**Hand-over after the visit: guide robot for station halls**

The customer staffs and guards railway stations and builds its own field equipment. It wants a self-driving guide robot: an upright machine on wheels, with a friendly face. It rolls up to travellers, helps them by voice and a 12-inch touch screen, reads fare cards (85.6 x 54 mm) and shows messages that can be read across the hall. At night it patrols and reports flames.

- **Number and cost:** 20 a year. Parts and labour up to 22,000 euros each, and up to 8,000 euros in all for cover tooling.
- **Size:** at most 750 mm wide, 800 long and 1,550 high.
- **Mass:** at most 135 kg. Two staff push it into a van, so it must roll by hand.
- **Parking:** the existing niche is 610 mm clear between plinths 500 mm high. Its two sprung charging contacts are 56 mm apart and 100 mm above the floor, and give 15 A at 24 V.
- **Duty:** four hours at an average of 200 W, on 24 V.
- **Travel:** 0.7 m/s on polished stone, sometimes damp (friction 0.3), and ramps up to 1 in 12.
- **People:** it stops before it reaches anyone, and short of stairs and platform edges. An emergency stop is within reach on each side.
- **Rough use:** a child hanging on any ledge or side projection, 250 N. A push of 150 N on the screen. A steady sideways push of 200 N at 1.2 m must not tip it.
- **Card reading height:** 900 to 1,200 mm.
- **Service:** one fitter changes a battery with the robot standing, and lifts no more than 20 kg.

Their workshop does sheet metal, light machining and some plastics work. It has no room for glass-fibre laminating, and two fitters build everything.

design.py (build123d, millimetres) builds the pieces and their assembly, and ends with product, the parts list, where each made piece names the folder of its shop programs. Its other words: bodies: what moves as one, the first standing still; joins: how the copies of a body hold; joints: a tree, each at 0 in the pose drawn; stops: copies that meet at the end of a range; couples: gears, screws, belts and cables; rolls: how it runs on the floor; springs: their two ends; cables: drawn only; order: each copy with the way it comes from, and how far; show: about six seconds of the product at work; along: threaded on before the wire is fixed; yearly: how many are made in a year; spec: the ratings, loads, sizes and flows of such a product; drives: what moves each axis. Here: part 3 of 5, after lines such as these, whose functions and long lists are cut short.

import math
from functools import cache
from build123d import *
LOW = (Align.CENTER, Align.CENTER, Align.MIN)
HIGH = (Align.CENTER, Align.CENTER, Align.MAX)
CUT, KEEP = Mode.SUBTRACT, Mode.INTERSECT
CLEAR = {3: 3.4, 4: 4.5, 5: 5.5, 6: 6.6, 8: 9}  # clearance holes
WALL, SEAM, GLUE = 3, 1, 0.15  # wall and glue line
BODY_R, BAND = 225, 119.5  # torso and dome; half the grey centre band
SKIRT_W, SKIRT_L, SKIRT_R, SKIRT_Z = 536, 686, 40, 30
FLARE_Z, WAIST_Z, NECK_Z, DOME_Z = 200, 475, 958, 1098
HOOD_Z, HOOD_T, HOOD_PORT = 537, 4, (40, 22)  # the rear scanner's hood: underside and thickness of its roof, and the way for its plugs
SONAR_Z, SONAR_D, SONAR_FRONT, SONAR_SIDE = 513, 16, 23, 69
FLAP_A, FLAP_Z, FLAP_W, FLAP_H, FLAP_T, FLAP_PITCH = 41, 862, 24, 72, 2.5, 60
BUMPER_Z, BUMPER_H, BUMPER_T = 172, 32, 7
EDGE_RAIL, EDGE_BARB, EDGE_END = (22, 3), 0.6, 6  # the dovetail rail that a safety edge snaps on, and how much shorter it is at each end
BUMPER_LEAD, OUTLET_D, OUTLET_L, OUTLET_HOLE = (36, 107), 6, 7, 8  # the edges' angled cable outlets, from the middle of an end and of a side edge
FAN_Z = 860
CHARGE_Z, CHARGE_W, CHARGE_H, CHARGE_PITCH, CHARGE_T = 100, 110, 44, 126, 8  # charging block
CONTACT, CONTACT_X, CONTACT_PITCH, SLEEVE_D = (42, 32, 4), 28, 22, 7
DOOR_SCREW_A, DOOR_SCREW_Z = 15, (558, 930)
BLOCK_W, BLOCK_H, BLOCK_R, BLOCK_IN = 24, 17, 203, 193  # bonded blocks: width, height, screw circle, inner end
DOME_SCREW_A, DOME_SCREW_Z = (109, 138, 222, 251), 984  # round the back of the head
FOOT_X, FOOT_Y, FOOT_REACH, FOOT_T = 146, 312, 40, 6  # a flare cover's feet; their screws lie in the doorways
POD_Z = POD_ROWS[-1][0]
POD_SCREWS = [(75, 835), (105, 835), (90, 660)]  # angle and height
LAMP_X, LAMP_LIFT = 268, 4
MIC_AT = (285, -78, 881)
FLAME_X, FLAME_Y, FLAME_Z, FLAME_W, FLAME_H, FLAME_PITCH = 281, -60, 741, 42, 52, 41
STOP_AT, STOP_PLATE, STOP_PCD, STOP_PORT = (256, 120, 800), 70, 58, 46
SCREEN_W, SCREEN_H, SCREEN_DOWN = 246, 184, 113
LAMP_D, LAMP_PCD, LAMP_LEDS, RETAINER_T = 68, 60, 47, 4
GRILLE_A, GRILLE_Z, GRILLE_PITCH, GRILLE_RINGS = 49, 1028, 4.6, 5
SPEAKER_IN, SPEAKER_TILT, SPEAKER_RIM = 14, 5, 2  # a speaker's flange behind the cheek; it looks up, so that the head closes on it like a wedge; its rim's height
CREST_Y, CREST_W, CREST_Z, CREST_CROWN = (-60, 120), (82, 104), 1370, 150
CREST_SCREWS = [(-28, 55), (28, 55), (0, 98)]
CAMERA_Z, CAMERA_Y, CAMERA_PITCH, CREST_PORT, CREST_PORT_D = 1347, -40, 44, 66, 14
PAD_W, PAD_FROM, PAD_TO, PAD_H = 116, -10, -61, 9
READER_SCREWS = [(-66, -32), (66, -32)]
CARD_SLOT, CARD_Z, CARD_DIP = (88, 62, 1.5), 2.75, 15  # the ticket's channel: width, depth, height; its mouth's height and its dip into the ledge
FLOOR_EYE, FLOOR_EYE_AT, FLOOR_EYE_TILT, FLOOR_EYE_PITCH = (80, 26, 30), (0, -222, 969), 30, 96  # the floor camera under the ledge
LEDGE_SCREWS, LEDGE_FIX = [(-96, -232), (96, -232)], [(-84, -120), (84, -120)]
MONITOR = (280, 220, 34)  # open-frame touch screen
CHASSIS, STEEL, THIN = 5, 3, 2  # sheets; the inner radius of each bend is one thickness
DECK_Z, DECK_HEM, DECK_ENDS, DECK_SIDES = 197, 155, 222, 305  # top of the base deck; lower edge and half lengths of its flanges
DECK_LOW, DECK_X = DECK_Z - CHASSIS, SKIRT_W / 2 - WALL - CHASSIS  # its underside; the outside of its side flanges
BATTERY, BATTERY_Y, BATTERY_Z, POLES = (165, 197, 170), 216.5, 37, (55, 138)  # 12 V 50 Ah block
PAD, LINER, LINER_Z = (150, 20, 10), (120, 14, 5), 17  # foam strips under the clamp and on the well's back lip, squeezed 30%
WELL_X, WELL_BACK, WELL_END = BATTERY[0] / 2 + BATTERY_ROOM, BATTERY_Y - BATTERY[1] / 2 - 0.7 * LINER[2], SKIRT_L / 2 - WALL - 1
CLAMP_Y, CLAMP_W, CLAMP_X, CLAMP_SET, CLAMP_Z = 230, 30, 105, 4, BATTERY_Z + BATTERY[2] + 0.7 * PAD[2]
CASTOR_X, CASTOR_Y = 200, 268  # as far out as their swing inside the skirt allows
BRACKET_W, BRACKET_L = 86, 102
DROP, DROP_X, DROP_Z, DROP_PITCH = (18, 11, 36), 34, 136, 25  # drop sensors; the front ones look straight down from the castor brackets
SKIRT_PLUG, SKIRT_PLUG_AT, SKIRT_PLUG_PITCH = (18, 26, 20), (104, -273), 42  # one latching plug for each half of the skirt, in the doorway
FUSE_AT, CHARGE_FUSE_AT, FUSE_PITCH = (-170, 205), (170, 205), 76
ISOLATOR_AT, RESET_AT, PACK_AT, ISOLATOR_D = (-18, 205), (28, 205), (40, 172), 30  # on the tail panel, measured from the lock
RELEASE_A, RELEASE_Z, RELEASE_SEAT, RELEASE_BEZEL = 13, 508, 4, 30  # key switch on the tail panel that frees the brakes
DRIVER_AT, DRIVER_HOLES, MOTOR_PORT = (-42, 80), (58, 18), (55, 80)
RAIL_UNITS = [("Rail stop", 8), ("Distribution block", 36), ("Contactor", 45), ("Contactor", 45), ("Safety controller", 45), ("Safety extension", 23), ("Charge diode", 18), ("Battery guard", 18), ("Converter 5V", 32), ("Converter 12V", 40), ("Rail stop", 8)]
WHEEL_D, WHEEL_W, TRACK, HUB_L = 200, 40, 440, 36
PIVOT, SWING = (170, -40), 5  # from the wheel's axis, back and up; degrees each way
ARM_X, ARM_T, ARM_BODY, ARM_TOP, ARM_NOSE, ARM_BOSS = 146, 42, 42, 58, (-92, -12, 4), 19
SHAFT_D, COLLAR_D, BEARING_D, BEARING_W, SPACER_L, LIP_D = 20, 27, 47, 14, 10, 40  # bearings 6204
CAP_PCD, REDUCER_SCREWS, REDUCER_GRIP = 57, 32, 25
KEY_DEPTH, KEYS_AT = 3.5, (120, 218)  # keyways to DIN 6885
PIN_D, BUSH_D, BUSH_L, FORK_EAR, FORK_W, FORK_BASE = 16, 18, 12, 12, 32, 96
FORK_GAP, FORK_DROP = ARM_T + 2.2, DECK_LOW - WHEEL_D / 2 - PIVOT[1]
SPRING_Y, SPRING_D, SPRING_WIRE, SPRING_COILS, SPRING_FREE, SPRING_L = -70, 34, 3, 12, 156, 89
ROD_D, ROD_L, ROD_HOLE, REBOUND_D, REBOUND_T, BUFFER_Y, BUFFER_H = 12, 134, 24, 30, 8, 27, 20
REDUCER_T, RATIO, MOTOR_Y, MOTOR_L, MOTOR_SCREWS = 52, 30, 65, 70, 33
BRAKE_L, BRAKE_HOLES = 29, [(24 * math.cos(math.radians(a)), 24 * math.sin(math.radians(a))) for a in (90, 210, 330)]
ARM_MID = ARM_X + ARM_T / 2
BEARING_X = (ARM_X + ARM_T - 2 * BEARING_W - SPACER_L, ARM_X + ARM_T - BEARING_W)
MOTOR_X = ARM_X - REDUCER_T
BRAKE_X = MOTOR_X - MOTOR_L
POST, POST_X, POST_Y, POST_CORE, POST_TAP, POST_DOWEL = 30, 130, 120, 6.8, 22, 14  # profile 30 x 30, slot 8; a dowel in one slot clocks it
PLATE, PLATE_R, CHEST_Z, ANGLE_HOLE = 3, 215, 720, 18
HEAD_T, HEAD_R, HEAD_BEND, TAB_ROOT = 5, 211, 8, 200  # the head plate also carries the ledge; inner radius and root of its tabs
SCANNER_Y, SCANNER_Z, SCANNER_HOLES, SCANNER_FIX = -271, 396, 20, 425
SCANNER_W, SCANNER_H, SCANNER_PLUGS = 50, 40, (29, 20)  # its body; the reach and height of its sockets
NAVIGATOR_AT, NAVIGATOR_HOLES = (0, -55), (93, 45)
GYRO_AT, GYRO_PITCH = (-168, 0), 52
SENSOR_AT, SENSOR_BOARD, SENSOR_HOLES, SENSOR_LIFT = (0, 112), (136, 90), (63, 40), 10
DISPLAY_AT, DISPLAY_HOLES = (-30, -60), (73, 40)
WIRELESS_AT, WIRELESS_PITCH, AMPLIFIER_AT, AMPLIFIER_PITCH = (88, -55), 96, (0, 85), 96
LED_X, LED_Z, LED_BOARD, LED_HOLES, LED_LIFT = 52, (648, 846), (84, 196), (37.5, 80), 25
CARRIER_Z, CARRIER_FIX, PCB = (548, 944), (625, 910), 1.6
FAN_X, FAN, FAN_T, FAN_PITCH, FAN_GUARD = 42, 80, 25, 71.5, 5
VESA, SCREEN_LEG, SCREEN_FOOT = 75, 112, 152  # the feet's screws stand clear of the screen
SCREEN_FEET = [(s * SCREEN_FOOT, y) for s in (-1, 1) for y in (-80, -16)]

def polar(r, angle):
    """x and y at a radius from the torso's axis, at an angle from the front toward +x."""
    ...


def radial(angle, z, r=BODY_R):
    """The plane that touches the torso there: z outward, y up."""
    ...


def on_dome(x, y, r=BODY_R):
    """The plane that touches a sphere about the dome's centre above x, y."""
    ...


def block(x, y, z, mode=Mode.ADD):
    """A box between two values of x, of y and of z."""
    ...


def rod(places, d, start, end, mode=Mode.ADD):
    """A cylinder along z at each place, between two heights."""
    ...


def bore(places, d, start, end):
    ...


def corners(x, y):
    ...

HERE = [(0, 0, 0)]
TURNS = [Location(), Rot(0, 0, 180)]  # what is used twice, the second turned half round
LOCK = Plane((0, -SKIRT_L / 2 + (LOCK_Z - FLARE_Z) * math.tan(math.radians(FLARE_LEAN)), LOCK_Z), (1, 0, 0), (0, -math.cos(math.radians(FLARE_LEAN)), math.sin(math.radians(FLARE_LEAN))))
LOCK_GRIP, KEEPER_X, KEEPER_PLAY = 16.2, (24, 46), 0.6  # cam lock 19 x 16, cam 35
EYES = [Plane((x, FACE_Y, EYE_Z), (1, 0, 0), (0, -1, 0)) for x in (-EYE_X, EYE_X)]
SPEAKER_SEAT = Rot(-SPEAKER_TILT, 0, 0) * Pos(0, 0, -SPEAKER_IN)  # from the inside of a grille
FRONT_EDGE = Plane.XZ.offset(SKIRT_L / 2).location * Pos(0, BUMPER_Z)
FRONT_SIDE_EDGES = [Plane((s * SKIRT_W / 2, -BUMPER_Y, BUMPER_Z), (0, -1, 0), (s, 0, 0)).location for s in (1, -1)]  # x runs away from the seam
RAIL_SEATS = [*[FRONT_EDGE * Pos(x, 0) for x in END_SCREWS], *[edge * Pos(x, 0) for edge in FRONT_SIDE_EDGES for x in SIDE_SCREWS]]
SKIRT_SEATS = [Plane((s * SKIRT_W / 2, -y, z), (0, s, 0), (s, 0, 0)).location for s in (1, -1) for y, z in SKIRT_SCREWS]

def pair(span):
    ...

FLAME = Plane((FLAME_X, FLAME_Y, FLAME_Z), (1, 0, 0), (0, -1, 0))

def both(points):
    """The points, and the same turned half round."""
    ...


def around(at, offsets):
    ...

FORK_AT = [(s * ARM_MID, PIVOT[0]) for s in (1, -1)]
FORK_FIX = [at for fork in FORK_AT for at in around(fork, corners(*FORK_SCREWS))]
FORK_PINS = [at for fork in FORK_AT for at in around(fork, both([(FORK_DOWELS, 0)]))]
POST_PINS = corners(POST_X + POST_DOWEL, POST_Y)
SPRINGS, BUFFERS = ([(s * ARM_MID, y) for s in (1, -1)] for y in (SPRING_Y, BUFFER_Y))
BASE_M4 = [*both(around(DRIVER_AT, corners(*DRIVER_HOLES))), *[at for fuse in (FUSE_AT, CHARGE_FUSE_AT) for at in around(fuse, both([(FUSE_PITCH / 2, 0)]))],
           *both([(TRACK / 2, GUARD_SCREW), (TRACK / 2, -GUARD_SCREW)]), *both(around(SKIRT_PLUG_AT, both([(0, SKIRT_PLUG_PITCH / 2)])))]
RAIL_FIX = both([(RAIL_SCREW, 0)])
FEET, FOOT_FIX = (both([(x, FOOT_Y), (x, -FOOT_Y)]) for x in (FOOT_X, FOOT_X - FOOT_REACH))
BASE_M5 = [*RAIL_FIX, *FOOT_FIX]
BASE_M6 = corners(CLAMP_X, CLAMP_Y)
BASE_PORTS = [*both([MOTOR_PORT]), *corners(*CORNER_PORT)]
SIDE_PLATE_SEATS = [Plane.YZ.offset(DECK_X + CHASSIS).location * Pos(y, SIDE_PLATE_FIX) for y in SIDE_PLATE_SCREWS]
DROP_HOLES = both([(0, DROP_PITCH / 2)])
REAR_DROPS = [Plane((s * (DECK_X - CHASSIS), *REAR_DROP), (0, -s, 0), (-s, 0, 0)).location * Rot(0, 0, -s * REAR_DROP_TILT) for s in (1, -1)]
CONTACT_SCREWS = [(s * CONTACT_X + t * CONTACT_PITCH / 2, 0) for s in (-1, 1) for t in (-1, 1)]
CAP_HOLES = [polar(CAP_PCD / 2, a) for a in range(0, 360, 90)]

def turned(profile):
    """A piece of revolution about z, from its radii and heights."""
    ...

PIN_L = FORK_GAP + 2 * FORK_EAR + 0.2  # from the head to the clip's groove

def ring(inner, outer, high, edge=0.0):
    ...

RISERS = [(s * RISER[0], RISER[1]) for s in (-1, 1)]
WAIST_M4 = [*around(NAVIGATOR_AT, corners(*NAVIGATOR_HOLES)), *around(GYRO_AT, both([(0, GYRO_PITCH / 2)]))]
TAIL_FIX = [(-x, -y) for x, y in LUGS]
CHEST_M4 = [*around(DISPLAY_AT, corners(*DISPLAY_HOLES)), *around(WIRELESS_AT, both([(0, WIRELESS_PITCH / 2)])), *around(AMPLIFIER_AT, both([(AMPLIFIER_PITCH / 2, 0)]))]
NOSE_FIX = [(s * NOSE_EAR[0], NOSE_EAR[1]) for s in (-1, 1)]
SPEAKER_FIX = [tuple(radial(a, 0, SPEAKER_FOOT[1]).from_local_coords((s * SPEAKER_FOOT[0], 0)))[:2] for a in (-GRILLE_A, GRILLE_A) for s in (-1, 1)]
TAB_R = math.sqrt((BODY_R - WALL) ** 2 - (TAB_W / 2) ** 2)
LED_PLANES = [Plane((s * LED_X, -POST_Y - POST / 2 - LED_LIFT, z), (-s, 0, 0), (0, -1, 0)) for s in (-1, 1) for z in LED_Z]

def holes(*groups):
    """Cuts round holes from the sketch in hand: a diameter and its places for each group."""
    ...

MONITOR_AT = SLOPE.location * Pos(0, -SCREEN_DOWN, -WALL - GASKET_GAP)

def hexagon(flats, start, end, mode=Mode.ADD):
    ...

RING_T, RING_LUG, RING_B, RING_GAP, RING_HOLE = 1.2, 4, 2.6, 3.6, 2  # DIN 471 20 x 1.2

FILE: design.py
def make_skirt_plug():  # z = 0 lies on its socket
    wide, long, high = SKIRT_PLUG
    with BuildPart() as plug:
        Box(*SKIRT_PLUG, align=LOW)
        chamfer(plug.edges().group_by(Axis.Z)[-1], 2)
        block((3.1 - wide / 2, wide / 2 - 3.1), (3.1 - long / 2, long / 2 - 3.1), (-9, 0))
        block((-1.1, 1.1), (long / 2 - 5.1, long / 2), (-9, 0), CUT)
        with BuildSketch(Plane.YZ * Pos(-long / 2, 0)):  # latch
            Polygon((0, 16), (-2.4, 16), (-2.4, -11), (-1.4, -11), (-0.2, -8.8), (-0.2, -8.05), (-0.9, -8.05), (-0.9, 12), (0, 12), align=None)
        extrude(amount=4, both=True)
    return plug.part


def make_isolator_body():  # z = 0 lies on the panel
    with BuildPart() as body:
        add(turned([(0, -40), (ISOLATOR_D / 2, -40), (ISOLATOR_D / 2, 0), (20, 0), (20, 4), (18, 6), (8.1, 6), (8.1, -6.8), (10.1, -6.8), (10.1, -10), (0, -10)]))
        rod(both([(9, 0)]), 8, -52, -40)  # terminal studs
    return body.part


def make_isolator_knob():
    with BuildPart() as knob:
        block((-5, 5), (-18, 18), (6.2, 22))
        fillet(knob.edges().group_by(Axis.Z)[-1], 3)
        rod(HERE, 16, -10, 10)
        rod(HERE, 20, -10, -7)
    return knob.part


def make_reset_body():  # z = 0 lies on the panel
    return turned([(0, -26), (8, -26), (8, 0), (9, 0), (9, 1), (8, 2), (6.1, 2), (6.1, -6), (0, -6)])


def make_reset_button():
    return turned([(0, -4), (6, -4), (6, 2.5), (5.5, 3), (0, 3)])


def make_pack_socket():  # z = 0 lies on the panel
    return turned([(0, -24), (8, -24), (8, 0), (10.5, 0), (10.5, 2), (9.5, 3), (5.5, 3), (5.5, -12), (1.2, -12), (1.2, -1), (0, -1)])


RELEASE_RIM, RELEASE_FACE, RELEASE_DEPTH, RELEASE_POLES = 9, 19, 45, (10, 15)  # panel key switch 22 mm


def make_release_head():  # z = 0 lies on the panel
    with BuildPart() as head:
        rod(HERE, RELEASE_BEZEL, 0, RELEASE_RIM)
        chamfer(head.edges().group_by(Axis.Z)[-1], 1.5)
        rod(HERE, 22, -16, 0)
        block((-1.5, 1.5), (10, 12.7), (-1.6, 0))  # the lug in the hole's notch
        bore(HERE, RELEASE_FACE + 0.3, 2, RELEASE_RIM)
        bore(HERE, 16, -16, -2)
        block((-1.6, 1.6), (7, 12), (-16, -12), CUT)  # keys the contacts
    return head.part


def make_release_nut():
    with BuildPart() as nut:
        add(ring(22, 28.6, 5))
        bore([polar(14.6, a) for a in range(0, 360, 30)], 2.4, 0, 5)
    return nut.part


def make_release_lock():  # its key is out
    with BuildPart() as lock:
        rod(HERE, RELEASE_FACE, 2, RELEASE_RIM + 1.5)
        chamfer(lock.edges().group_by(Axis.Z)[-1], 0.6)
        block((-1, 1), (-4, 4), (3, RELEASE_RIM + 2), CUT)
    return lock.part


def make_release_contacts():
    with BuildPart() as contacts:
        block((-15, 15), (-17, 17), (-20, -12))
        bore(HERE, 22.1, -16, -12)
        block((-1.5, 1.5), (8, 12), (-16, -12))
        for x in pair((5.1, 14.9)):
            block(x, (-20, 20), (-RELEASE_DEPTH, -20))
        bore(corners(*RELEASE_POLES), 6.6, -RELEASE_DEPTH, 2 - RELEASE_DEPTH)  # terminal screws
    return contacts.part


def dovetail(length, mode=Mode.ADD):
    half, high = EDGE_RAIL[0] / 2, EDGE_RAIL[1]
    with BuildSketch(Plane.YZ, mode=Mode.PRIVATE) as section:
        Polygon((EDGE_BARB - half, 0), (half - EDGE_BARB, 0), (half, high - 1), (half - 1, high), (1 - half, high), (-half, high - 1), align=None)
    extrude(Plane.YZ * section.sketch_local, length / 2 - EDGE_END, both=True, mode=mode)


def make_edge_rail(length, screws, lead):  # z = 0 lies on the skirt
    with BuildPart() as rail:
        dovetail(length)
        bore([(lead, 0)], OUTLET_HOLE, 0, EDGE_RAIL[1])
        with Locations(*[(x, 0, EDGE_RAIL[1]) for x in screws]):
            CounterSinkHole(CLEAR[3] / 2, 3.36, counter_sink_angle=90)
    return rail.part


def make_bumper(length, lead):  # z = 0 lies on the skirt
    with BuildPart() as edge:
        Box(length, BUMPER_H, BUMPER_T, align=LOW)
        fillet(edge.edges().group_by(Axis.Z)[-1], 2.5)
        dovetail(length, CUT)
        rod([(lead, 0)], OUTLET_D, -OUTLET_L, EDGE_RAIL[1])
    return edge.part


def make_scanner():
    with BuildPart() as scanner:
        Box(SCANNER_W, SCANNER_W, SCANNER_H, align=LOW)
        fillet(scanner.edges().filter_by(Axis.Z), 4)
        add(turned([(0, 40), (22.5, 40), (22.5, 48), (20, 50), (17.5, 66), (15, 68), (0, 68)]))
        block((-14, 14), (SCANNER_W / 2 - 1, SCANNER_PLUGS[0]), (SCANNER_PLUGS[1] - 6, SCANNER_PLUGS[1] + 6))  # sockets
        bore(corners(SCANNER_HOLES, SCANNER_HOLES), 3, 0, 7)
    return scanner.part


def make_ranger():  # z = 0 lies on the cover
    return turned([(0, -22), (SONAR_D / 2, -22), (SONAR_D / 2, 0), (9.5, 0), (9, 1.2), (6.5, 1.2), (6.5, 0.4), (0, 0.4)])


def make_panel_nut(d, flats, high):
    with BuildPart() as nut:
        hexagon(flats, 0, high)
        bore(HERE, d, 0, high)
    return nut.part


def make_drop_sensor():  # z = 0 lies on the bracket, it looks toward -y
    wide, thick, high = DROP
    with BuildPart() as sensor:
        Box(wide, high, thick, align=LOW)
        rod([Location((0, 0, thick / 2), (90, 0, 0))], 8, 0, high / 2 + 2)
        bore(both([(0, DROP_PITCH / 2)]), CLEAR[4], 0, thick)
    return sensor.part


def make_floor_camera():  # z = 0 is its face, it looks toward -z
    with BuildPart() as camera:
        Box(*FLOOR_EYE, align=LOW)
        fillet(camera.edges().filter_by(Axis.Z), 3)
        block((-FLOOR_EYE_PITCH / 2 - 5, FLOOR_EYE_PITCH / 2 + 5), (-6, 6), (12, 14))
        bore([(x, 0) for x in (-22, 0, 22)], 12, 0, 1)  # the lens between its two lamps
        bore(both([(FLOOR_EYE_PITCH / 2, 0)]), CLEAR[3], 12, 14)
    return camera.part


def make_flame_sensor():
    with BuildPart() as sensor:
        with BuildSketch():
            RectangleRounded(FLAME_W - 1, FLAME_H - 1, 3)
        extrude(amount=22)
        with Locations((0, 0, 22)):
            Box(28, 30, 6, mode=CUT)
        with Locations((0, 0, 13)):
            Sphere(9)
        bore(both([(0, FLAME_PITCH / 2)]), CLEAR[3], 0, 3)
        bore(both([(0, FLAME_PITCH / 2)]), 6.5, 3, 22)
    return sensor.part


def make_monitor_case():  # z = 0 is its front
    with BuildPart() as case:
        Box(*MONITOR, align=HIGH)
        with Locations((0, 0, -3)):
            Box(SCREEN_W + 14, SCREEN_H + 14, 3, align=LOW, mode=CUT)
        bore(corners(VESA / 2, VESA / 2), 4, -MONITOR[2], 8 - MONITOR[2])
        block((20, 70), (76, 92), (-MONITOR[2] - 6, -MONITOR[2]))  # sockets
    return case.part


def make_monitor_glass():
    with BuildPart() as glass:
        Box(SCREEN_W + 12, SCREEN_H + 12, 3, align=HIGH)
    return glass.part


def make_card_reader():  # drawn on the ledge's top; its channel takes an ID-1 card or a ticket
    wide, deep, high = CARD_SLOT
    with BuildPart() as reader:
        with BuildSketch(Plane.YZ):
            Polygon((PAD_TO + 1, -18), (3, -18), (3, -8), (PAD_FROM, -8), (PAD_FROM, -4), (PAD_TO + 6, PAD_H - 3.7), (PAD_TO + 1, PAD_H - 3.7), align=None)
        extrude(amount=PAD_W / 2 - 2.5, both=True)
        block((-72, 72), (READER_SCREWS[0][1] - 7, READER_SCREWS[0][1] + 7), (-11, -9))
        with Locations(Location((0, PAD_TO, CARD_Z), (-CARD_DIP, 0, 0))):
            block((-wide / 2, wide / 2), (0, deep), (-high / 2, high / 2), CUT)
        bore(READER_SCREWS, CLEAR[3], -11, -9)
    return reader.part


def make_camera():  # z = 0 is the top of its ears, it looks toward -y
    with BuildPart() as camera:
        Box(30, 26, 24)
        block((-CAMERA_PITCH / 2 - 4, CAMERA_PITCH / 2 + 4), (-5, 5), (-2, 0))
        rod([Location((0, 0, 0), (90, 0, 0))], 14, 0, CAMERA_Y - CREST_Y[0] - 2.8)
        bore(both([(CAMERA_PITCH / 2, 0)]), CLEAR[3], -2, 0)
    return camera.part


def make_fan_frame():  # z = 0 is the outlet
    with BuildPart() as frame:
        with BuildSketch():
            RectangleRounded(FAN, FAN, 3.5)
            holes((76.4, [(0, 0)]), (4.3, corners(FAN_PITCH / 2, FAN_PITCH / 2)))
        extrude(amount=FAN_T)
        with BuildSketch():
            Circle(17.5)
            Rectangle(78, 4)
            Rectangle(4, 78)
        extrude(amount=3)
    return frame.part


def make_fan_rotor():
    with BuildPart() as rotor:
        rod(HERE, 35, 3.2, FAN_T - 0.5)
        with Locations(*[Rot(0, 0, 360 / 7 * k) * Location((26, 0, 14), (40, 0, 0)) for k in range(7)]):
            Box(21, 22, 1.2)
    return rotor.part


def make_fan_guard():
    with BuildPart() as guard:
        with BuildSketch():
            RectangleRounded(FAN, FAN, 3.5)
            for d in (76, 58, 40, 22):
                Circle(d / 2, mode=CUT)
                Circle(d / 2 - 7)
            Rectangle(78, 2)
            Rectangle(2, 78)
            holes((4.3, corners(FAN_PITCH / 2, FAN_PITCH / 2)))
        extrude(amount=FAN_GUARD)
    return guard.part


def make_lock_barrel():  # z = 0 lies on the door
    with BuildPart() as barrel:
        rod(HERE, 19, -16, 0)
        Box(19, 16, 32, mode=KEEP)
        add(turned([(0, 0), (11.5, 0), (11.5, 1.5), (10.5, 2.5), (0, 2.5)]))
        bore(HERE, 13.1, -16, 3)
    return barrel.part


def make_lock_plug():
    with BuildPart() as plug:
        rod(HERE, 13, -LOCK_GRIP, 2.5)
        block((-1.15, 1.15), (-3.9, 3.9), (-14, 3), CUT)
        with BuildSketch(Plane.XY.offset(-LOCK_GRIP)):
            with Locations((13.5, 0)):
                RectangleRounded(43, 16, 5)
        extrude(amount=-2)
        hexagon(8, -LOCK_GRIP - 5.3, -LOCK_GRIP)
    return plug.part


# ---------------------------------------------------------------- units as their data sheets give them

CASTOR_D = 75  # wheel diameter
CASTOR_W = 25  # tread width
CASTOR_H = 100  # total height, floor to plate top
CASTOR_PL = 77  # plate length
CASTOR_PW = 67  # plate width
CASTOR_PT = 2.5  # plate thickness
CASTOR_HX = 61.5  # bolt holes apart, along the plate's length
CASTOR_HY = 51.5  # bolt holes apart, along its width
CASTOR_HOLE = 8.2  # bolt hole
CASTOR_OFF = 24  # axle behind the swivel axis
CASTOR_HUB = 32  # hub length, between the fork's legs
CASTOR_AXLE = 8  # axle bolt
CASTOR_T = 2.5  # fork sheet thickness
CASTOR_RACE = 50  # diameter of the swivel bearing
CASTOR_RH = 9  # height of the swivel bearing


def make_castor_plate():
    with BuildPart() as plate:
        with Locations((0, 0, -CASTOR_PT / 2)):
            Box(CASTOR_PL, CASTOR_PW, CASTOR_PT)
        fillet(plate.edges().filter_by(Axis.Z), 2.5 * CASTOR_PT)
        with GridLocations(CASTOR_HX, CASTOR_HY, 2, 2):
            Hole(CASTOR_HOLE / 2)
        with Locations((0, 0, -CASTOR_PT)):  # upper ball race
            Cone(0.36 * CASTOR_RACE, 0.46 * CASTOR_RACE, 0.45 * CASTOR_RH, rotation=(180, 0, 0), align=(Align.CENTER, Align.CENTER, Align.MIN))
        floor = CASTOR_PT + CASTOR_RH + CASTOR_T
        with Locations((0, 0, -floor / 2 - 0.2)):  # king pin, riveted under the fork
            Cylinder(CASTOR_AXLE / 2 + 1, floor + 0.4 - CASTOR_PT)
        with Locations((0, 0, -floor - 0.2)):
            Cone(0.8 * CASTOR_AXLE + 1, 0.6 * CASTOR_AXLE, 0.3 * CASTOR_AXLE, rotation=(180, 0, 0), align=(Align.CENTER, Align.CENTER, Align.MIN))
        Cylinder(0.8 * CASTOR_AXLE, CASTOR_PT, mode=Mode.SUBTRACT)  # the pin's head lies sunk in the plate
    return plate.part

def make_castor_fork():
    top, axle = -CASTOR_PT - CASTOR_RH, CASTOR_D / 2 - CASTOR_H
    with BuildPart() as fork:
        with BuildSketch(Plane.YZ):  # bent sheet: a crown and two legs
            with Locations((0, top - CASTOR_H)):
                RectangleRounded(CASTOR_HUB + 2 * CASTOR_T, 2 * CASTOR_H, 2.5 * CASTOR_T)
                RectangleRounded(CASTOR_HUB, 2 * CASTOR_H - 2 * CASTOR_T, 1.5 * CASTOR_T, mode=Mode.SUBTRACT)
        extrude(amount=2 * CASTOR_D, both=True)
        with BuildSketch(Plane.XZ):  # outline from the side
            with Locations((-CASTOR_OFF, axle)):
                Circle(1.3 * CASTOR_AXLE)
            with Locations((0, top - CASTOR_RH / 2)):
                Rectangle(CASTOR_RACE, CASTOR_RH)
            make_hull()
        extrude(amount=CASTOR_D, both=True, mode=Mode.INTERSECT)
        with Locations((0, 0, top)):  # lower ball race
            Cone(CASTOR_RACE / 2, 0.46 * CASTOR_RACE, 0.5 * CASTOR_RH, align=(Align.CENTER, Align.CENTER, Align.MIN))
        with Locations((0, 0, top)):
            Cylinder(CASTOR_AXLE / 2 + 1.1, 3 * CASTOR_RH, mode=Mode.SUBTRACT)
        with Locations(Location((-CASTOR_OFF, 0, axle), (90, 0, 0))):
            Cylinder(CASTOR_AXLE / 2, CASTOR_HUB + 2 * CASTOR_T + 1.6 * CASTOR_AXLE)
        for side in (-1, 1):  # bolt head and nut
            with BuildSketch(Plane((-CASTOR_OFF, side * (CASTOR_HUB / 2 + CASTOR_T), axle), (1, 0, 0), (0, side, 0))):
                RegularPolygon(0.8 * CASTOR_AXLE, 6, major_radius=False)
            extrude(amount=0.65 * CASTOR_AXLE)
    return fork.part


def make_castor_wheel():
    with BuildPart() as wheel:
        with Locations(Location((-CASTOR_OFF, 0, CASTOR_D / 2 - CASTOR_H), (90, 0, 0))):
            Cylinder(CASTOR_D / 2, CASTOR_W)
        fillet(wheel.edges().filter_by(GeomType.CIRCLE), 0.16 * CASTOR_W)
        for side in (-1, 1):
            with Locations(Location((-CASTOR_OFF, side * CASTOR_W / 2, CASTOR_D / 2 - CASTOR_H), (90, 0, 0))):
                Cylinder(0.38 * CASTOR_D, 0.06 * CASTOR_W, mode=Mode.SUBTRACT)  # the rim lies in from the tread
                Cylinder(0.33 * CASTOR_D, 0.6 * CASTOR_W, mode=Mode.SUBTRACT)
        with Locations(Location((-CASTOR_OFF, 0, CASTOR_D / 2 - CASTOR_H), (90, 0, 0))):
            Cylinder(0.9 * CASTOR_AXLE + 2, CASTOR_HUB - 0.4)
            Cylinder(CASTOR_AXLE / 2 + 0.1, 2 * CASTOR_HUB, mode=Mode.SUBTRACT)
    return wheel.part


KEY_B = 6  # width
KEY_H = 6  # height
KEY_L = 28  # length over the round ends
KEY_CHAMFER = 0.3  # chamfer of the long edges


def make_key_key():
    with BuildPart() as key:
        with BuildSketch():
            SlotOverall(KEY_L, KEY_B)
        extrude(amount=KEY_H)
        chamfer(key.faces().sort_by(Axis.Z)[0].edges() + key.faces().sort_by(Axis.Z)[-1].edges(), KEY_CHAMFER)
    return key.part


SPEAKER_W = 52  # frame's width, both ways
SPEAKER_DEEP = 32  # depth behind the flange
SPEAKER_CUT = 48  # cut-out
SPEAKER_PITCH = 42  # between the screw holes, both ways
SPEAKER_HOLE = 3.4  # screw hole
SPEAKER_TRAY = 18  # basket depth
SPEAKER_MAG = 40  # magnet diameter
SPEAKER_MAG_T = 8  # magnet thickness
SPEAKER_MAG_ID = 20  # magnet's hole
SPEAKER_PLATE = 3  # thickness of each steel plate at the magnet


def make_speaker_frame():
    a, b = SPEAKER_CUT / 2 - 1.5, min(SPEAKER_MAG / 2 + 3, SPEAKER_CUT / 2 - 2)
    with BuildPart() as frame:
        with BuildSketch(Plane.XZ):  # 0.8 mm sheet, pressed to a bowl
            with BuildLine():
                Polyline((0, -SPEAKER_TRAY), (b, -SPEAKER_TRAY), (a + 0.9, 0), (a + 0.9, 0.8), (a, 0.8), (b - 0.9, -SPEAKER_TRAY + 0.8), (0, -SPEAKER_TRAY + 0.8), close=True)
            make_face()
        revolve(axis=Axis.Z)
        with PolarLocations((a + b) / 2, 4):
            with Locations((0, 0, -SPEAKER_TRAY * 0.48)):
                Box(12, SPEAKER_CUT * 0.42, SPEAKER_TRAY * 0.5, mode=Mode.SUBTRACT)  # windows behind the cone
        with BuildSketch():
            with BuildSketch(mode=Mode.PRIVATE) as rounds:
                Circle(SPEAKER_W / 2)
                with GridLocations(SPEAKER_PITCH, SPEAKER_PITCH, 2, 2):
                    Circle(SPEAKER_HOLE)
            make_hull(rounds.sketch.edges())
            Circle(a, mode=Mode.SUBTRACT)
            with GridLocations(SPEAKER_PITCH, SPEAKER_PITCH, 2, 2):
                Circle(SPEAKER_HOLE / 2, mode=Mode.SUBTRACT)
        extrude(amount=0.8)
        with Locations((0, 0, -SPEAKER_TRAY), (0, 0, -SPEAKER_TRAY - SPEAKER_PLATE - SPEAKER_MAG_T)):
            Cylinder(SPEAKER_MAG / 2 - 1, SPEAKER_PLATE, align=(Align.CENTER, Align.CENTER, Align.MAX))
        with Locations((0, 0, -SPEAKER_TRAY)):
            Cylinder(SPEAKER_MAG_ID / 2 - 2, SPEAKER_DEEP - SPEAKER_TRAY, align=(Align.CENTER, Align.CENTER, Align.MAX))  # the pole
    return frame.part


def make_speaker_magnet():
    with BuildPart() as magnet:
        with Locations((0, 0, -SPEAKER_TRAY - SPEAKER_PLATE)):
            Cylinder(SPEAKER_MAG / 2, SPEAKER_MAG_T, align=(Align.CENTER, Align.CENTER, Align.MAX))
            Cylinder(SPEAKER_MAG_ID / 2, SPEAKER_MAG_T, align=(Align.CENTER, Align.CENTER, Align.MAX), mode=Mode.SUBTRACT)
        chamfer(magnet.edges().filter_by(GeomType.CIRCLE), 0.5)
    return magnet.part


def make_speaker_cone():
    a, c, low, roll = SPEAKER_CUT / 2 - 1.5, SPEAKER_MAG_ID / 2 - 1.4, -SPEAKER_TRAY + 2.5, 0.08 * SPEAKER_W
    with BuildPart() as cone:
        with BuildSketch(Plane.XZ):  # edge, half-round roll, cone and dust cap: one curve drawn twice, 0.4 mm apart
            with BuildLine():
                for z in (0.8, 1.2):
                    Line((a + 1.5, z), (a - 0.5, z))
                    ThreePointArc((a - 0.5, z), (a - 0.5 - roll / 2, z + 0.35 * roll), (a - 0.5 - roll, z))
                    Line((a - 0.5 - roll, z), (c, low + z))
                    ThreePointArc((c, low + z), (c / 2, low + z + 0.26 * c), (0, low + z + 0.35 * c))
                Line((a + 1.5, 0.8), (a + 1.5, 1.2))
                Line((0, low + 0.35 * c + 0.8), (0, low + 0.35 * c + 1.2))
            make_face()
        revolve(axis=Axis.Z)
        with BuildSketch(Plane.XY.offset(0.8)):  # the card ring that holds the edge down
            Circle(SPEAKER_W / 2 - 0.5)
            Circle(a + 0.5, mode=Mode.SUBTRACT)
            with GridLocations(SPEAKER_PITCH, SPEAKER_PITCH, 2, 2):
                Circle(SPEAKER_HOLE, mode=Mode.SUBTRACT)
        extrude(amount=1.2)
    return cone.part


def make_speaker_terminals():
    inner = SPEAKER_MAG / 2 - 0.9
    long = min(SPEAKER_CUT / 2 - 0.8, SPEAKER_MAG / 2 + 8) - inner  # so that the tags pass the cut-out
    with BuildPart() as terminals:
        with Locations((0, -inner, -SPEAKER_TRAY)):
            Box(10, 2.8, 1, align=(Align.CENTER, Align.MAX, Align.MAX))  # fibre board under the bowl's floor
        with Locations((-3, -inner, -SPEAKER_TRAY - 1), (3, -inner, -SPEAKER_TRAY - 1)):
            Box(2.4, long, 0.5, align=(Align.CENTER, Align.MAX, Align.MAX))
    return terminals.part


MIC_D = 9.7  # diameter of the can
MIC_H = 4.5  # height of the can, without terminals and cloth (0.2)
MIC_FELT = 7  # diameter of the dust cloth
MIC_PORT = 1.2  # sound hole under the cloth
MIC_PITCH = 2.54  # between the terminals
MIC_PAD = 1.8  # solder pad
MIC_PAD_T = 0.2  # how far the solder stands out behind
MIC_PIN_D = 0.5  # pin diameter (a capsule without pins: within the solder)
MIC_PIN_L = 0.2  # how far the pins stand out behind (without pins: the solder's height)


def make_mic_can():
    with BuildPart() as can:
        Cylinder(MIC_D / 2, MIC_H, align=(Align.CENTER, Align.CENTER, Align.MIN))
        fillet(can.edges().group_by(Axis.Z)[-1], 0.25)
        fillet(can.edges().group_by(Axis.Z)[0], 0.15)  # the edge is rolled over the board
        Cylinder(MIC_D / 2 - 0.6, 0.2, align=(Align.CENTER, Align.CENTER, Align.MIN), mode=Mode.SUBTRACT)
        with Locations((0, 0, 0.2)):
            Cylinder(MIC_D / 2 - 0.2, MIC_H - 0.4, align=(Align.CENTER, Align.CENTER, Align.MIN), mode=Mode.SUBTRACT)
        with Locations((0, 0, MIC_H)):
            Cylinder(MIC_PORT / 2, 1, mode=Mode.SUBTRACT)
    return can.part


def make_mic_cloth():
    with BuildPart() as cloth:
        with Locations((0, 0, MIC_H)):
            Cylinder(MIC_FELT / 2, 0.2, align=(Align.CENTER, Align.CENTER, Align.MIN))
    return cloth.part


def make_mic_board():
    with BuildPart() as board:
        with Locations((0, 0, 0.2)):
            Cylinder(MIC_D / 2 - 0.2, 0.4, align=(Align.CENTER, Align.CENTER, Align.MIN))
    return board.part


def make_mic_terminals():
    with BuildPart() as terminals:
        with Locations((-MIC_PITCH / 2, 0, 0.2), (MIC_PITCH / 2, 0, 0.2)):
            Cylinder(MIC_PAD / 2, MIC_PAD_T + 0.2, align=(Align.CENTER, Align.CENTER, Align.MAX))
            Cylinder(MIC_PIN_D / 2, MIC_PIN_L + 0.2, align=(Align.CENTER, Align.CENTER, Align.MAX))
        with Locations((MIC_PITCH / 2, 0, 0.2)):  # the track that joins ground to the can
            Box(MIC_D / 2 - 0.6 - MIC_PITCH / 2, MIC_PAD / 2, 0.05, align=(Align.MIN, Align.CENTER, Align.MAX))
    return terminals.part


STOP_D = 22  # threaded body in the hole
STOP_COLLAR = 29.5  # collar diameter
STOP_COLLAR_H = 11  # collar height
STOP_HEAD = 40  # mushroom head diameter
STOP_HEAD_H = 19  # head height
STOP_RISE = 39  # head's top above the panel, without a key
STOP_TRAVEL = 5  # travel to the latch
STOP_KEY_D = 0  # lock barrel in the head, 0 for twist release
STOP_PANEL = 2  # panel thickness that it is drawn for
STOP_MAX_PANEL = 5  # thickest panel
STOP_NUT = 29  # fixing ring diameter
STOP_NUT_H = 6  # fixing ring height
STOP_DEEP = 47  # depth behind the panel's front, without solder tabs
STOP_BLOCK_W = 10  # width of one contact block
STOP_BLOCK_L = 38  # length of the contact blocks
STOP_BLOCKS = 2  # contact blocks side by side
STOP_SCREW = 5.5  # head of a terminal screw, turned from behind (0: solder tabs)
STOP_TERM_W = 0  # solder tab's width (0: screw terminals)
STOP_TERM_T = 0  # solder tab's thickness
STOP_TERM_L = 0  # solder tab's length


def make_stop_body():
    with BuildPart() as body:
        Cylinder(STOP_COLLAR / 2, STOP_COLLAR_H, align=(Align.CENTER, Align.CENTER, Align.MIN))
        fillet(body.edges().group_by(Axis.Z)[-1], 1.2)
        Cylinder(STOP_D / 2, STOP_MAX_PANEL + STOP_NUT_H + 2, rotation=(180, 0, 0), align=(Align.CENTER, Align.CENTER, Align.MIN))
        block((-1.5, 1.5), (10, 12.7), (-1.6, 0))  # the lug in the hole's notch
        with Locations((0, 0, STOP_COLLAR_H)):
            Cylinder(0.41 * STOP_D + 0.15, 2 * STOP_TRAVEL + 2, mode=Mode.SUBTRACT)  # the head's stem slides here
    return body.part


def make_stop_head():
    with BuildPart() as head:
        with Locations((0, 0, STOP_RISE - STOP_HEAD_H / 2)):
            Cylinder(STOP_HEAD / 2, STOP_HEAD_H)
        fillet(head.edges().group_by(Axis.Z)[-1], 0.5 * STOP_HEAD_H)
        fillet(head.edges().group_by(Axis.Z)[0], 1.5)
        with Locations((0, 0, STOP_COLLAR_H - 0.8)):
            Cylinder(0.41 * STOP_D, STOP_RISE - STOP_COLLAR_H - 2, align=(Align.CENTER, Align.CENTER, Align.MIN))
        if STOP_KEY_D:
            with Locations((0, 0, STOP_RISE - 1)):
                Cylinder(STOP_KEY_D / 2, 5, align=(Align.CENTER, Align.CENTER, Align.MIN))
            with Locations((0, 0, STOP_RISE + 4)):
                Box(2, 0.55 * STOP_KEY_D, 6, mode=Mode.SUBTRACT)  # keyway
        else:
            with BuildSketch(Plane.XY.offset(STOP_RISE)):  # arrows that show the way to turn
                for a in (0, 120, 240):
                    SlotArc(CenterArc((0, 0), 0.19 * STOP_HEAD, a, 60), 0.035 * STOP_HEAD)
                    with Locations(Location((0.19 * STOP_HEAD * math.cos(math.radians(a)), 0.19 * STOP_HEAD * math.sin(math.radians(a)), 0), (0, 0, a + 30))):
                        RegularPolygon(0.07 * STOP_HEAD, 3)
            extrude(amount=-0.7, mode=Mode.SUBTRACT)
    return head.part


def make_stop_nut():
    with BuildPart() as nut:
        with Locations((0, 0, -STOP_PANEL - STOP_NUT_H / 2)):
            Cylinder(STOP_NUT / 2, STOP_NUT_H)
            with PolarLocations(STOP_NUT / 2, 12):
                Cylinder(0.05 * STOP_NUT, STOP_NUT_H, mode=Mode.SUBTRACT)
            Cylinder(STOP_D / 2, STOP_NUT_H, mode=Mode.SUBTRACT)
    return nut.part


def make_stop_contacts():
    top = -STOP_MAX_PANEL - STOP_NUT_H - 2
    with BuildPart() as contacts:
        with Locations((0, 0, top - 3)):
            Box(STOP_COLLAR, STOP_COLLAR, 6)  # coupling on the body's end
        fillet(contacts.edges().filter_by(Axis.Z), 2)
        with Locations((0, 0, (top - 6 - STOP_DEEP) / 2)):
            with GridLocations(STOP_BLOCK_W, 0, STOP_BLOCKS, 1):
                Box(STOP_BLOCK_W - 0.3, STOP_BLOCK_L, STOP_DEEP + top - 6)
        if STOP_SCREW:
            with GridLocations(STOP_BLOCK_W, STOP_BLOCK_L, STOP_BLOCKS, 2):
                with Locations((0, 0, 8 - STOP_DEEP)):
                    Box(4.5, 12, 4.5, mode=Mode.SUBTRACT)  # the wire goes in at the block's end
            with GridLocations(STOP_BLOCK_W, STOP_BLOCK_L - 10, STOP_BLOCKS, 2):
                with Locations((0, 0, -STOP_DEEP)):
                    Cylinder(STOP_SCREW / 2 + 0.5, 6, mode=Mode.SUBTRACT)
                with Locations((0, 0, 2.2 - STOP_DEEP)):
                    Cylinder(STOP_SCREW / 2, 2.4)  # terminal screw, sunk
                with Locations((0, 0, 1 - STOP_DEEP)):
                    Box(STOP_SCREW, 1, 1.6, mode=Mode.SUBTRACT)
        else:
            with Locations((0, 0, -STOP_DEEP - STOP_TERM_L / 2)):
                with GridLocations(STOP_BLOCK_W, STOP_BLOCK_L - 1.6 * STOP_TERM_W, STOP_BLOCKS, 2):
                    Box(STOP_TERM_W, STOP_TERM_T, STOP_TERM_L)
    return contacts.part


# ---------------------------------------------------------------- where each copy stands

FLIP = Rot(180, 0, 0)
AXLES = [turn * Pos(0, 0, WHEEL_D / 2) * Plane.YZ.location for turn in TURNS]  # right as seen from the front, then left
PIVOTS = [axle * Pos(s * PIVOT[0], PIVOT[1]) for axle, s in zip(AXLES, (1, -1))]  # both behind the axle; the motors point opposite ways, to pass each other
CASTORS = [Pos(x, y, CASTOR_H) for x, y in corners(CASTOR_X, CASTOR_Y)]
BRACKETS = [at * TURNS[at.position.Y > 0] for at in CASTORS]
FORKS = [at * Rot(0, 0, -90) for at in CASTORS]
LOCKS = [turn * LOCK.location for turn in TURNS]
ISOLATOR, RESET, PACK = (LOCKS[1] * Pos(*at) for at in (ISOLATOR_AT, RESET_AT, PACK_AT))
RELEASE = radial(180 + RELEASE_A, RELEASE_Z).location
SCANNERS = [Pos(0, SCANNER_Y, SCANNER_Z), Pos(0, -SCANNER_Y, HOOD_Z) * FLIP]
STOPS = [Pos(s * STOP_AT[0], *STOP_AT[1:]) * Rot(-90, 0, 0) for s in (1, -1)]
FLAME_AT = Pos(-2 * FLAME_X, 0, 0) * FLAME.location
CHARGER = TURNS[1] * Plane.XZ.offset(SKIRT_L / 2 - WALL).location * Pos(0, CHARGE_Z)
END_EDGES = [turn * FRONT_EDGE for turn in TURNS]
SIDE_EDGES = [turn * edge for turn in TURNS for edge in FRONT_SIDE_EDGES]
SKIRT_SOCKETS = [turn * Pos(*SKIRT_PLUG_AT, DECK_Z) for turn in TURNS]
RANGERS = [radial(a, SONAR_Z).location for a in (-SONAR_FRONT, SONAR_FRONT, 180 - SONAR_FRONT, 180 + SONAR_FRONT, SONAR_SIDE, 180 - SONAR_SIDE, -SONAR_SIDE, SONAR_SIDE - 180)]
FLAPS = [radial(a, FLAP_Z).location for a in (FLAP_A, -FLAP_A)]
GRILLES = [radial(a, GRILLE_Z, BODY_R - WALL).location for a in (-GRILLE_A, GRILLE_A)]
SPEAKERS = [grille * SPEAKER_SEAT for grille in GRILLES]
POD_SEATS = [radial(s * a, z).location for s in (1, -1) for a, z in POD_SCREWS]
POD_LAMPS = [Pos(s * LAMP_X, 0, POD_Z + LAMP_LIFT) for s in (1, -1)]
EYE_LAMPS = [eye.location * Pos(0, 0, -WALL - RETAINER_T - PCB) for eye in EYES]
FRONT_DROPS = [at * Plane.XZ.offset(BRACKET_L / 2).location * Pos(math.copysign(DROP_X, at.position.X), DROP_Z - CASTOR_H) for at in BRACKETS[:2]]
FAN_PLATE = Pos(0, POST_Y + POST / 2, FAN_Z) * Rot(-90, 0, 0)
FANS = [FAN_PLATE * Pos(s * FAN_X, 0) * FLIP for s in (-1, 1)]
CARRIER = Plane.XZ.offset(POST_Y + POST / 2).location
ANGLES = [Pos(x, y, z - PLATE) * TURNS[y > 0] for z in (WAIST_Z, CHEST_Z) for x, y in corners(POST_X, POST_Y - POST / 2)]
POST_FACES = [  # where something is screwed to a post's slot, and how thick it is
    *[(at * Pos(0, 0, -ANGLE_HOLE - 2) * Rot(-90, 0, 0), 3) for at in ANGLES],
    *[(CARRIER * Pos(s * POST_X, SCANNER_FIX), STEEL) for s in (-1, 1)],
    *[(CARRIER * Pos(s * POST_X, z), 2 * THIN) for z in CARRIER_FIX for s in (-1, 1)],
    *[(FAN_PLATE * Pos(s * POST_X, 0), THIN) for s in (-1, 1)]]
RAIL_X = [sum(w for _, w in RAIL_UNITS[:k]) + width / 2 - sum(w for _, w in RAIL_UNITS) / 2 for k, (_, width) in enumerate(RAIL_UNITS)]
NUT_SAG = 0.3  # a nut behind a round cover stands on its corners


def at_height(points, z, flip=False):
    return [Pos(x, y, z) * (FLIP if flip else Location()) for x, y in points]


def on(frames, points=((0, 0),), z=0.0, flip=False):
    """Places on each frame: at the points, z along its axis, and turned over if flip."""
    return [frame * at for frame in frames for at in at_height(points, z, flip)]


def blocks(angles, z):
    return [Rot(0, 0, a) * Pos(0, -BLOCK_R, z) for a in angles]


ORIGIN = [Location()]
WELLS = [turn * Pos(0, -BATTERY_Y, BATTERY_Z) for turn in TURNS]
MOTOR_AXIS = [(-MOTOR_Y, 0)]
EDGE_FIX, SKIRT_FIX, PLATE_FIX = ([turn * seat for turn in TURNS for seat in seats] for seats in (RAIL_SEATS, SKIRT_SEATS, SIDE_PLATE_SEATS))
CHARGE_FIX = [*CONTACT_SCREWS, *both([(CHARGE_PITCH / 2, 0)])]
DOME_SEATS = [radial(a, DOME_SCREW_Z).location for a in DOME_SCREW_A]
DOOR_SEATS = [radial(180 + s * DOOR_SCREW_A, z).location for z in DOOR_SCREW_Z for s in (-1, 1)]
CREST_SEATS = [on_dome(*at).location for at in CREST_SCREWS]
CAMERA = Pos(0, CAMERA_Y, CAMERA_Z)
SENSOR = Pos(*SENSOR_AT, WAIST_Z - PLATE)
PLATES_AT = both([(CONTACT_X, 0)])
FLAP_SCREWS = both([(0, FLAP_PITCH / 2)])
CASTOR_HOLES = corners(CASTOR_HX / 2, CASTOR_HY / 2)
MICS = [Pos(s * MIC_AT[0], MIC_AT[1], MIC_AT[2] - MIC_H) for s in (1, -1)]
FAN_HOLES = corners(FAN_PITCH / 2, FAN_PITCH / 2)

AT = {
    # chassis
    "Base deck": ORIGIN,
    "Battery well": WELLS,
    "Castor bracket": BRACKETS,
    "Base nut M4": [*at_height(BASE_M4, DECK_LOW, True), *on(FRONT_DROPS, DROP_HOLES, -CHASSIS, True)],
    "Base nut M5": [*at_height(BASE_M5, DECK_LOW, True), *on(PLATE_FIX, z=-2 * CHASSIS, flip=True)],
    "Base nut M6": at_height(BASE_M6, DECK_LOW, True),
    "Dowel": [*at_height(FORK_PINS, DECK_Z, True), *at_height(POST_PINS, DECK_LOW)],
    "Deep grommet": [*at_height(BASE_PORTS, DECK_Z), *at_height(RISERS, NECK_Z)],
    "Castor plate": CASTORS,
    "Castor fork": FORKS,
    "Castor wheel": FORKS,
    "Castor bolt": on(CASTORS, CASTOR_HOLES, -CASTOR_PT, True),
    "Castor nut": on(CASTORS, CASTOR_HOLES, CHASSIS),
    "Wheel guard": at_height(both([(TRACK / 2, 0)]), DECK_Z),
    "Side plate": TURNS,
    "Side plate screw": PLATE_FIX,
    "Battery pad": at_height(both([(0, -CLAMP_Y)]), CLAMP_Z, True),
    "Battery liner": [well * Plane.XZ.offset(WELL_BACK - BATTERY_Y).location * Pos(0, LINER_Z) for well in WELLS],
    "Battery": WELLS,
    "Battery clamp": TURNS,
    "Clamp screw": at_height(BASE_M6, DECK_Z + STEEL),
    # drives
    "Swing arm": on(AXLES[:1], z=ARM_X),
    "Mirrored swing arm": on(AXLES[1:], z=ARM_X),
    "Bush": [pivot * at for pivot in PIVOTS for at in (Pos(0, 0, ARM_X + ARM_T), Pos(0, 0, ARM_X) * FLIP)],
    "Bearing inner ring": [axle * Pos(0, 0, z) for axle in AXLES for z in BEARING_X],
    "Bearing outer ring": [axle * Pos(0, 0, z) for axle in AXLES for z in BEARING_X],
    "Inner spacer": on(AXLES, z=BEARING_X[0] + BEARING_W),
    "Outer spacer": on(AXLES, z=BEARING_X[0] + BEARING_W),
    "Bearing cap": on(AXLES, z=ARM_X + ARM_T),
    "Cap screw": on(AXLES, CAP_HOLES, ARM_X + ARM_T + STEEL),
    "Wheel shaft": AXLES,
    "Shaft circlip": on(AXLES, z=BEARING_X[0] - RING_T),
    "Key": [axle * Pos(0, SHAFT_D / 2 - KEY_DEPTH, z) * Rot(-90, 0, 90) for axle in AXLES for z in KEYS_AT],
    "Reducer case": [at * TURNS[1] for at in on(AXLES, z=MOTOR_X)],
    "Reducer output": on(AXLES, z=MOTOR_X),
    "Reducer input": on(AXLES, MOTOR_AXIS, MOTOR_X),
    "Reducer screw": on(AXLES, corners(REDUCER_SCREWS, REDUCER_SCREWS), ARM_X + REDUCER_GRIP),
    "Motor case": on(AXLES, MOTOR_AXIS, MOTOR_X),
    "Motor rotor": on(AXLES, MOTOR_AXIS, MOTOR_X),
    "Motor screw": on(AXLES, around(*MOTOR_AXIS, corners(MOTOR_SCREWS, MOTOR_SCREWS)), MOTOR_X - 8, True),
    "Brake body": on(AXLES, MOTOR_AXIS, BRAKE_X, True),
    "Brake plate": on(AXLES, MOTOR_AXIS, BRAKE_X, True),
    "Brake disc": on(AXLES, MOTOR_AXIS, BRAKE_X, True),
    "Encoder case": on(AXLES, MOTOR_AXIS, BRAKE_X - BRAKE_L, True),
    "Encoder disc": on(AXLES, MOTOR_AXIS, BRAKE_X - BRAKE_L, True),
    "Brake screw": on(on(AXLES, MOTOR_AXIS, BRAKE_X, True), BRAKE_HOLES, BRAKE_L + 1),
    "Wheel hub": on(AXLES, z=(TRACK - WHEEL_W) / 2),
    "Tyre": on(AXLES, z=(TRACK - WHEEL_W) / 2),
    "Wheel washer": on(AXLES, z=(TRACK - WHEEL_W) / 2 + HUB_L),
    "Wheel nut": on(AXLES, z=(TRACK - WHEEL_W) / 2 + HUB_L + 3),
    "Pivot fork": [Pos(*at, DECK_LOW) * turn for at, turn in zip(FORK_AT, TURNS)],
    "Pivot pin": on(PIVOTS, z=ARM_MID + FORK_GAP / 2 + FORK_EAR),
    "Pivot clip": on(PIVOTS, z=ARM_MID + FORK_GAP / 2 + FORK_EAR - PIN_L - 1.3),
    "Fork screw": at_height(FORK_FIX, DECK_Z),
    "Buffer": at_height(BUFFERS, DECK_LOW),
    "Buffer nut": at_height(BUFFERS, DECK_Z),
    "Spring rod": at_height(SPRINGS, DECK_LOW - ROD_L),
    "Spring seat": at_height(SPRINGS, DECK_LOW, True),
    "Spring": at_height(SPRINGS, DECK_LOW - 2 - SPRING_L),
    "Rebound ring": at_height(SPRINGS, DECK_LOW - ROD_L),
    "Rod washer": at_height(SPRINGS, DECK_LOW - ROD_L, True),
    "Rod screw": [*at_height(SPRINGS, DECK_Z), *at_height(SPRINGS, DECK_LOW - ROD_L - 2, True)],
    # electrics of the base
    "Rail": [Pos(0, 0, DECK_Z)],
    **{name: [Pos(x, 0, DECK_Z) for x, unit in zip(RAIL_X, RAIL_UNITS) if unit[0] == name] for name, _ in RAIL_UNITS},
    "Rail screw": at_height(RAIL_FIX, DECK_Z + 1),
    "Motor driver": [turn * Pos(*DRIVER_AT, DECK_Z) for turn in TURNS],
    "Main fuse": [Pos(*FUSE_AT, DECK_Z)],
    "Charge fuse": [Pos(*CHARGE_FUSE_AT, DECK_Z)],
    "Skirt socket": SKIRT_SOCKETS,
    "Drop sensor": [*FRONT_DROPS, *REAR_DROPS],
    "Drop sensor screw": [*on(FRONT_DROPS, DROP_HOLES, DROP[1]), *on(REAR_DROPS, DROP_HOLES, -CHASSIS, True)],
    "Drop sensor nut": on(REAR_DROPS, DROP_HOLES, DROP[1]),
    "Base screw": at_height(BASE_M4, DECK_Z + 2),
    # upper frame
    "Post": at_height(corners(POST_X, POST_Y), DECK_Z),
    "Post screw": [*at_height(corners(POST_X, POST_Y), DECK_LOW, True), *at_height(corners(POST_X, POST_Y), NECK_Z)],
    "Slot nut": [face * Pos(0, 0, -2.1) * Rot(0, 0, 90) for face, _ in POST_FACES],
    "Slot screw": [face * Pos(0, 0, thick) for face, thick in POST_FACES],
    "Angle": ANGLES,
    "Angle screw": on(ANGLES, [(0, ANGLE_HOLE)], PLATE),
    "Grommet": [at for z in (WAIST_Z, CHEST_Z) for at in at_height(RISERS, z)],
    "Scanner bracket": ORIGIN,
    "Scanner": SCANNERS,
    "Scanner screw": [at for scanner, thick in zip(SCANNERS, (STEEL, HOOD_T)) for at in on([scanner], corners(SCANNER_HOLES, SCANNER_HOLES), -thick, True)],
    "Waist deck": [Pos(0, 0, WAIST_Z)],
    "Waist nut M4": at_height(WAIST_M4, WAIST_Z - PLATE, True),
    "Waist nut M5": at_height(TAIL_FIX, WAIST_Z - PLATE, True),
    "Sensor standoff": on([SENSOR], corners(*SENSOR_HOLES)),
    "Sensor board": on([SENSOR], z=SENSOR_LIFT),
    "Sensor board screw": on([SENSOR], corners(*SENSOR_HOLES), SENSOR_LIFT + PCB),
    "Navigation computer": [Pos(*NAVIGATOR_AT, WAIST_Z)],
    "Gyro": [Pos(*GYRO_AT, WAIST_Z)],
    "Waist screw": at_height(WAIST_M4, WAIST_Z + 2),
    "Chest deck": [Pos(0, 0, CHEST_Z)],
    "Chest nut": at_height(CHEST_M4, CHEST_Z - PLATE, True),
    "Display computer": [Pos(*DISPLAY_AT, CHEST_Z)],
    "Wireless unit": [Pos(*WIRELESS_AT, CHEST_Z)],
    "Amplifier": [Pos(*AMPLIFIER_AT, CHEST_Z)],
    "Chest screw": at_height(CHEST_M4, CHEST_Z + 2),
    "LED carrier": [CARRIER],
    "Carrier nut": on([CARRIER], NOSE_FIX, flip=True),
    "Window rail": [CARRIER * Pos(0, sum(CARRIER_FIX) / 2, THIN) * turn for turn in TURNS],
    "LED standoff": on([plane.location for plane in LED_PLANES], corners(*LED_HOLES), -LED_LIFT),
    "LED board": [plane.location for plane in LED_PLANES],
    "LED board screw": on([plane.location for plane in LED_PLANES], corners(*LED_HOLES), PCB),
    "Fan plate": [FAN_PLATE],
    "Fan nut": on(FANS, FAN_HOLES, -THIN, True),
    "Fan frame": FANS,
    "Fan rotor": FANS,
    "Fan guard": on(FANS, z=FAN_T),
    "Fan screw": on(FANS, FAN_HOLES, FAN_T + FAN_GUARD),
    "Head plate": [Pos(0, 0, NECK_Z)],
    "Head nut M4": at_height(SPEAKER_FIX, NECK_Z - HEAD_T, True),
    "Head nut M5": [*at_height([*LEDGE_FIX, *SCREEN_FEET], NECK_Z - HEAD_T, True), *on([*DOOR_SEATS[2:], *DOME_SEATS], z=TAB_R - HEAD_T - BODY_R, flip=True)],
    "Speaker bracket": GRILLES,
    "Speaker bracket screw": at_height(SPEAKER_FIX, NECK_Z + THIN),
    "Speaker frame": SPEAKERS,
    "Speaker magnet": SPEAKERS,
    "Speaker cone": SPEAKERS,
    "Speaker terminals": SPEAKERS,
    "Speaker screw": on(SPEAKERS, corners(SPEAKER_PITCH / 2, SPEAKER_PITCH / 2), 0.8),
    "Speaker nut": on(SPEAKERS, corners(SPEAKER_PITCH / 2, SPEAKER_PITCH / 2), -THIN, True),
    "Speaker gasket": on(SPEAKERS, z=SPEAKER_RIM),
    "Screen bracket": ORIGIN,
    "Screen bracket screw": at_height(SCREEN_FEET, NECK_Z + THIN),
    "Screen case": [MONITOR_AT],
    "Screen glass": [MONITOR_AT],
    "Screen gasket": [MONITOR_AT],
    "Screen screw": on([MONITOR_AT], corners(VESA / 2, VESA / 2), -MONITOR[2] - THIN, True),
    # covers of the base
    "Front skirt": ORIGIN,
    "Rear skirt": TURNS[1:],
    "Charging block": [CHARGER],
    "Charging plate": on([CHARGER], PLATES_AT, WALL),
    "Contact screw": on([CHARGER], CONTACT_SCREWS, WALL + CONTACT[2]),
    "Charging block screw": on([CHARGER], both([(CHARGE_PITCH / 2, 0)]), WALL),
    "Contact sleeve": on([CHARGER], CONTACT_SCREWS, -CHARGE_T),
    "Charging washer": on([CHARGER], CHARGE_FIX, -CHARGE_T, True),
    "Charging nut": on([CHARGER], CHARGE_FIX, -CHARGE_T - 1, True),
    "End rail": END_EDGES,
    "Side rail": SIDE_EDGES,
    "Edge insert": EDGE_FIX,
    "Edge screw": on(EDGE_FIX, z=EDGE_RAIL[1]),
    "End bumper": END_EDGES,
    "Side bumper": SIDE_EDGES,
    "Skirt screw": SKIRT_FIX,
    "Skirt plug": on(SKIRT_SOCKETS, z=SKIRT_PLUG[2]),
    "Flare cover": TURNS,

    "Foot block": [Pos(x, 0, 0) * Rot(0, 0, 180 * (y < 0)) * Pos(-FOOT_X, 0, 0) for x, y in FEET],
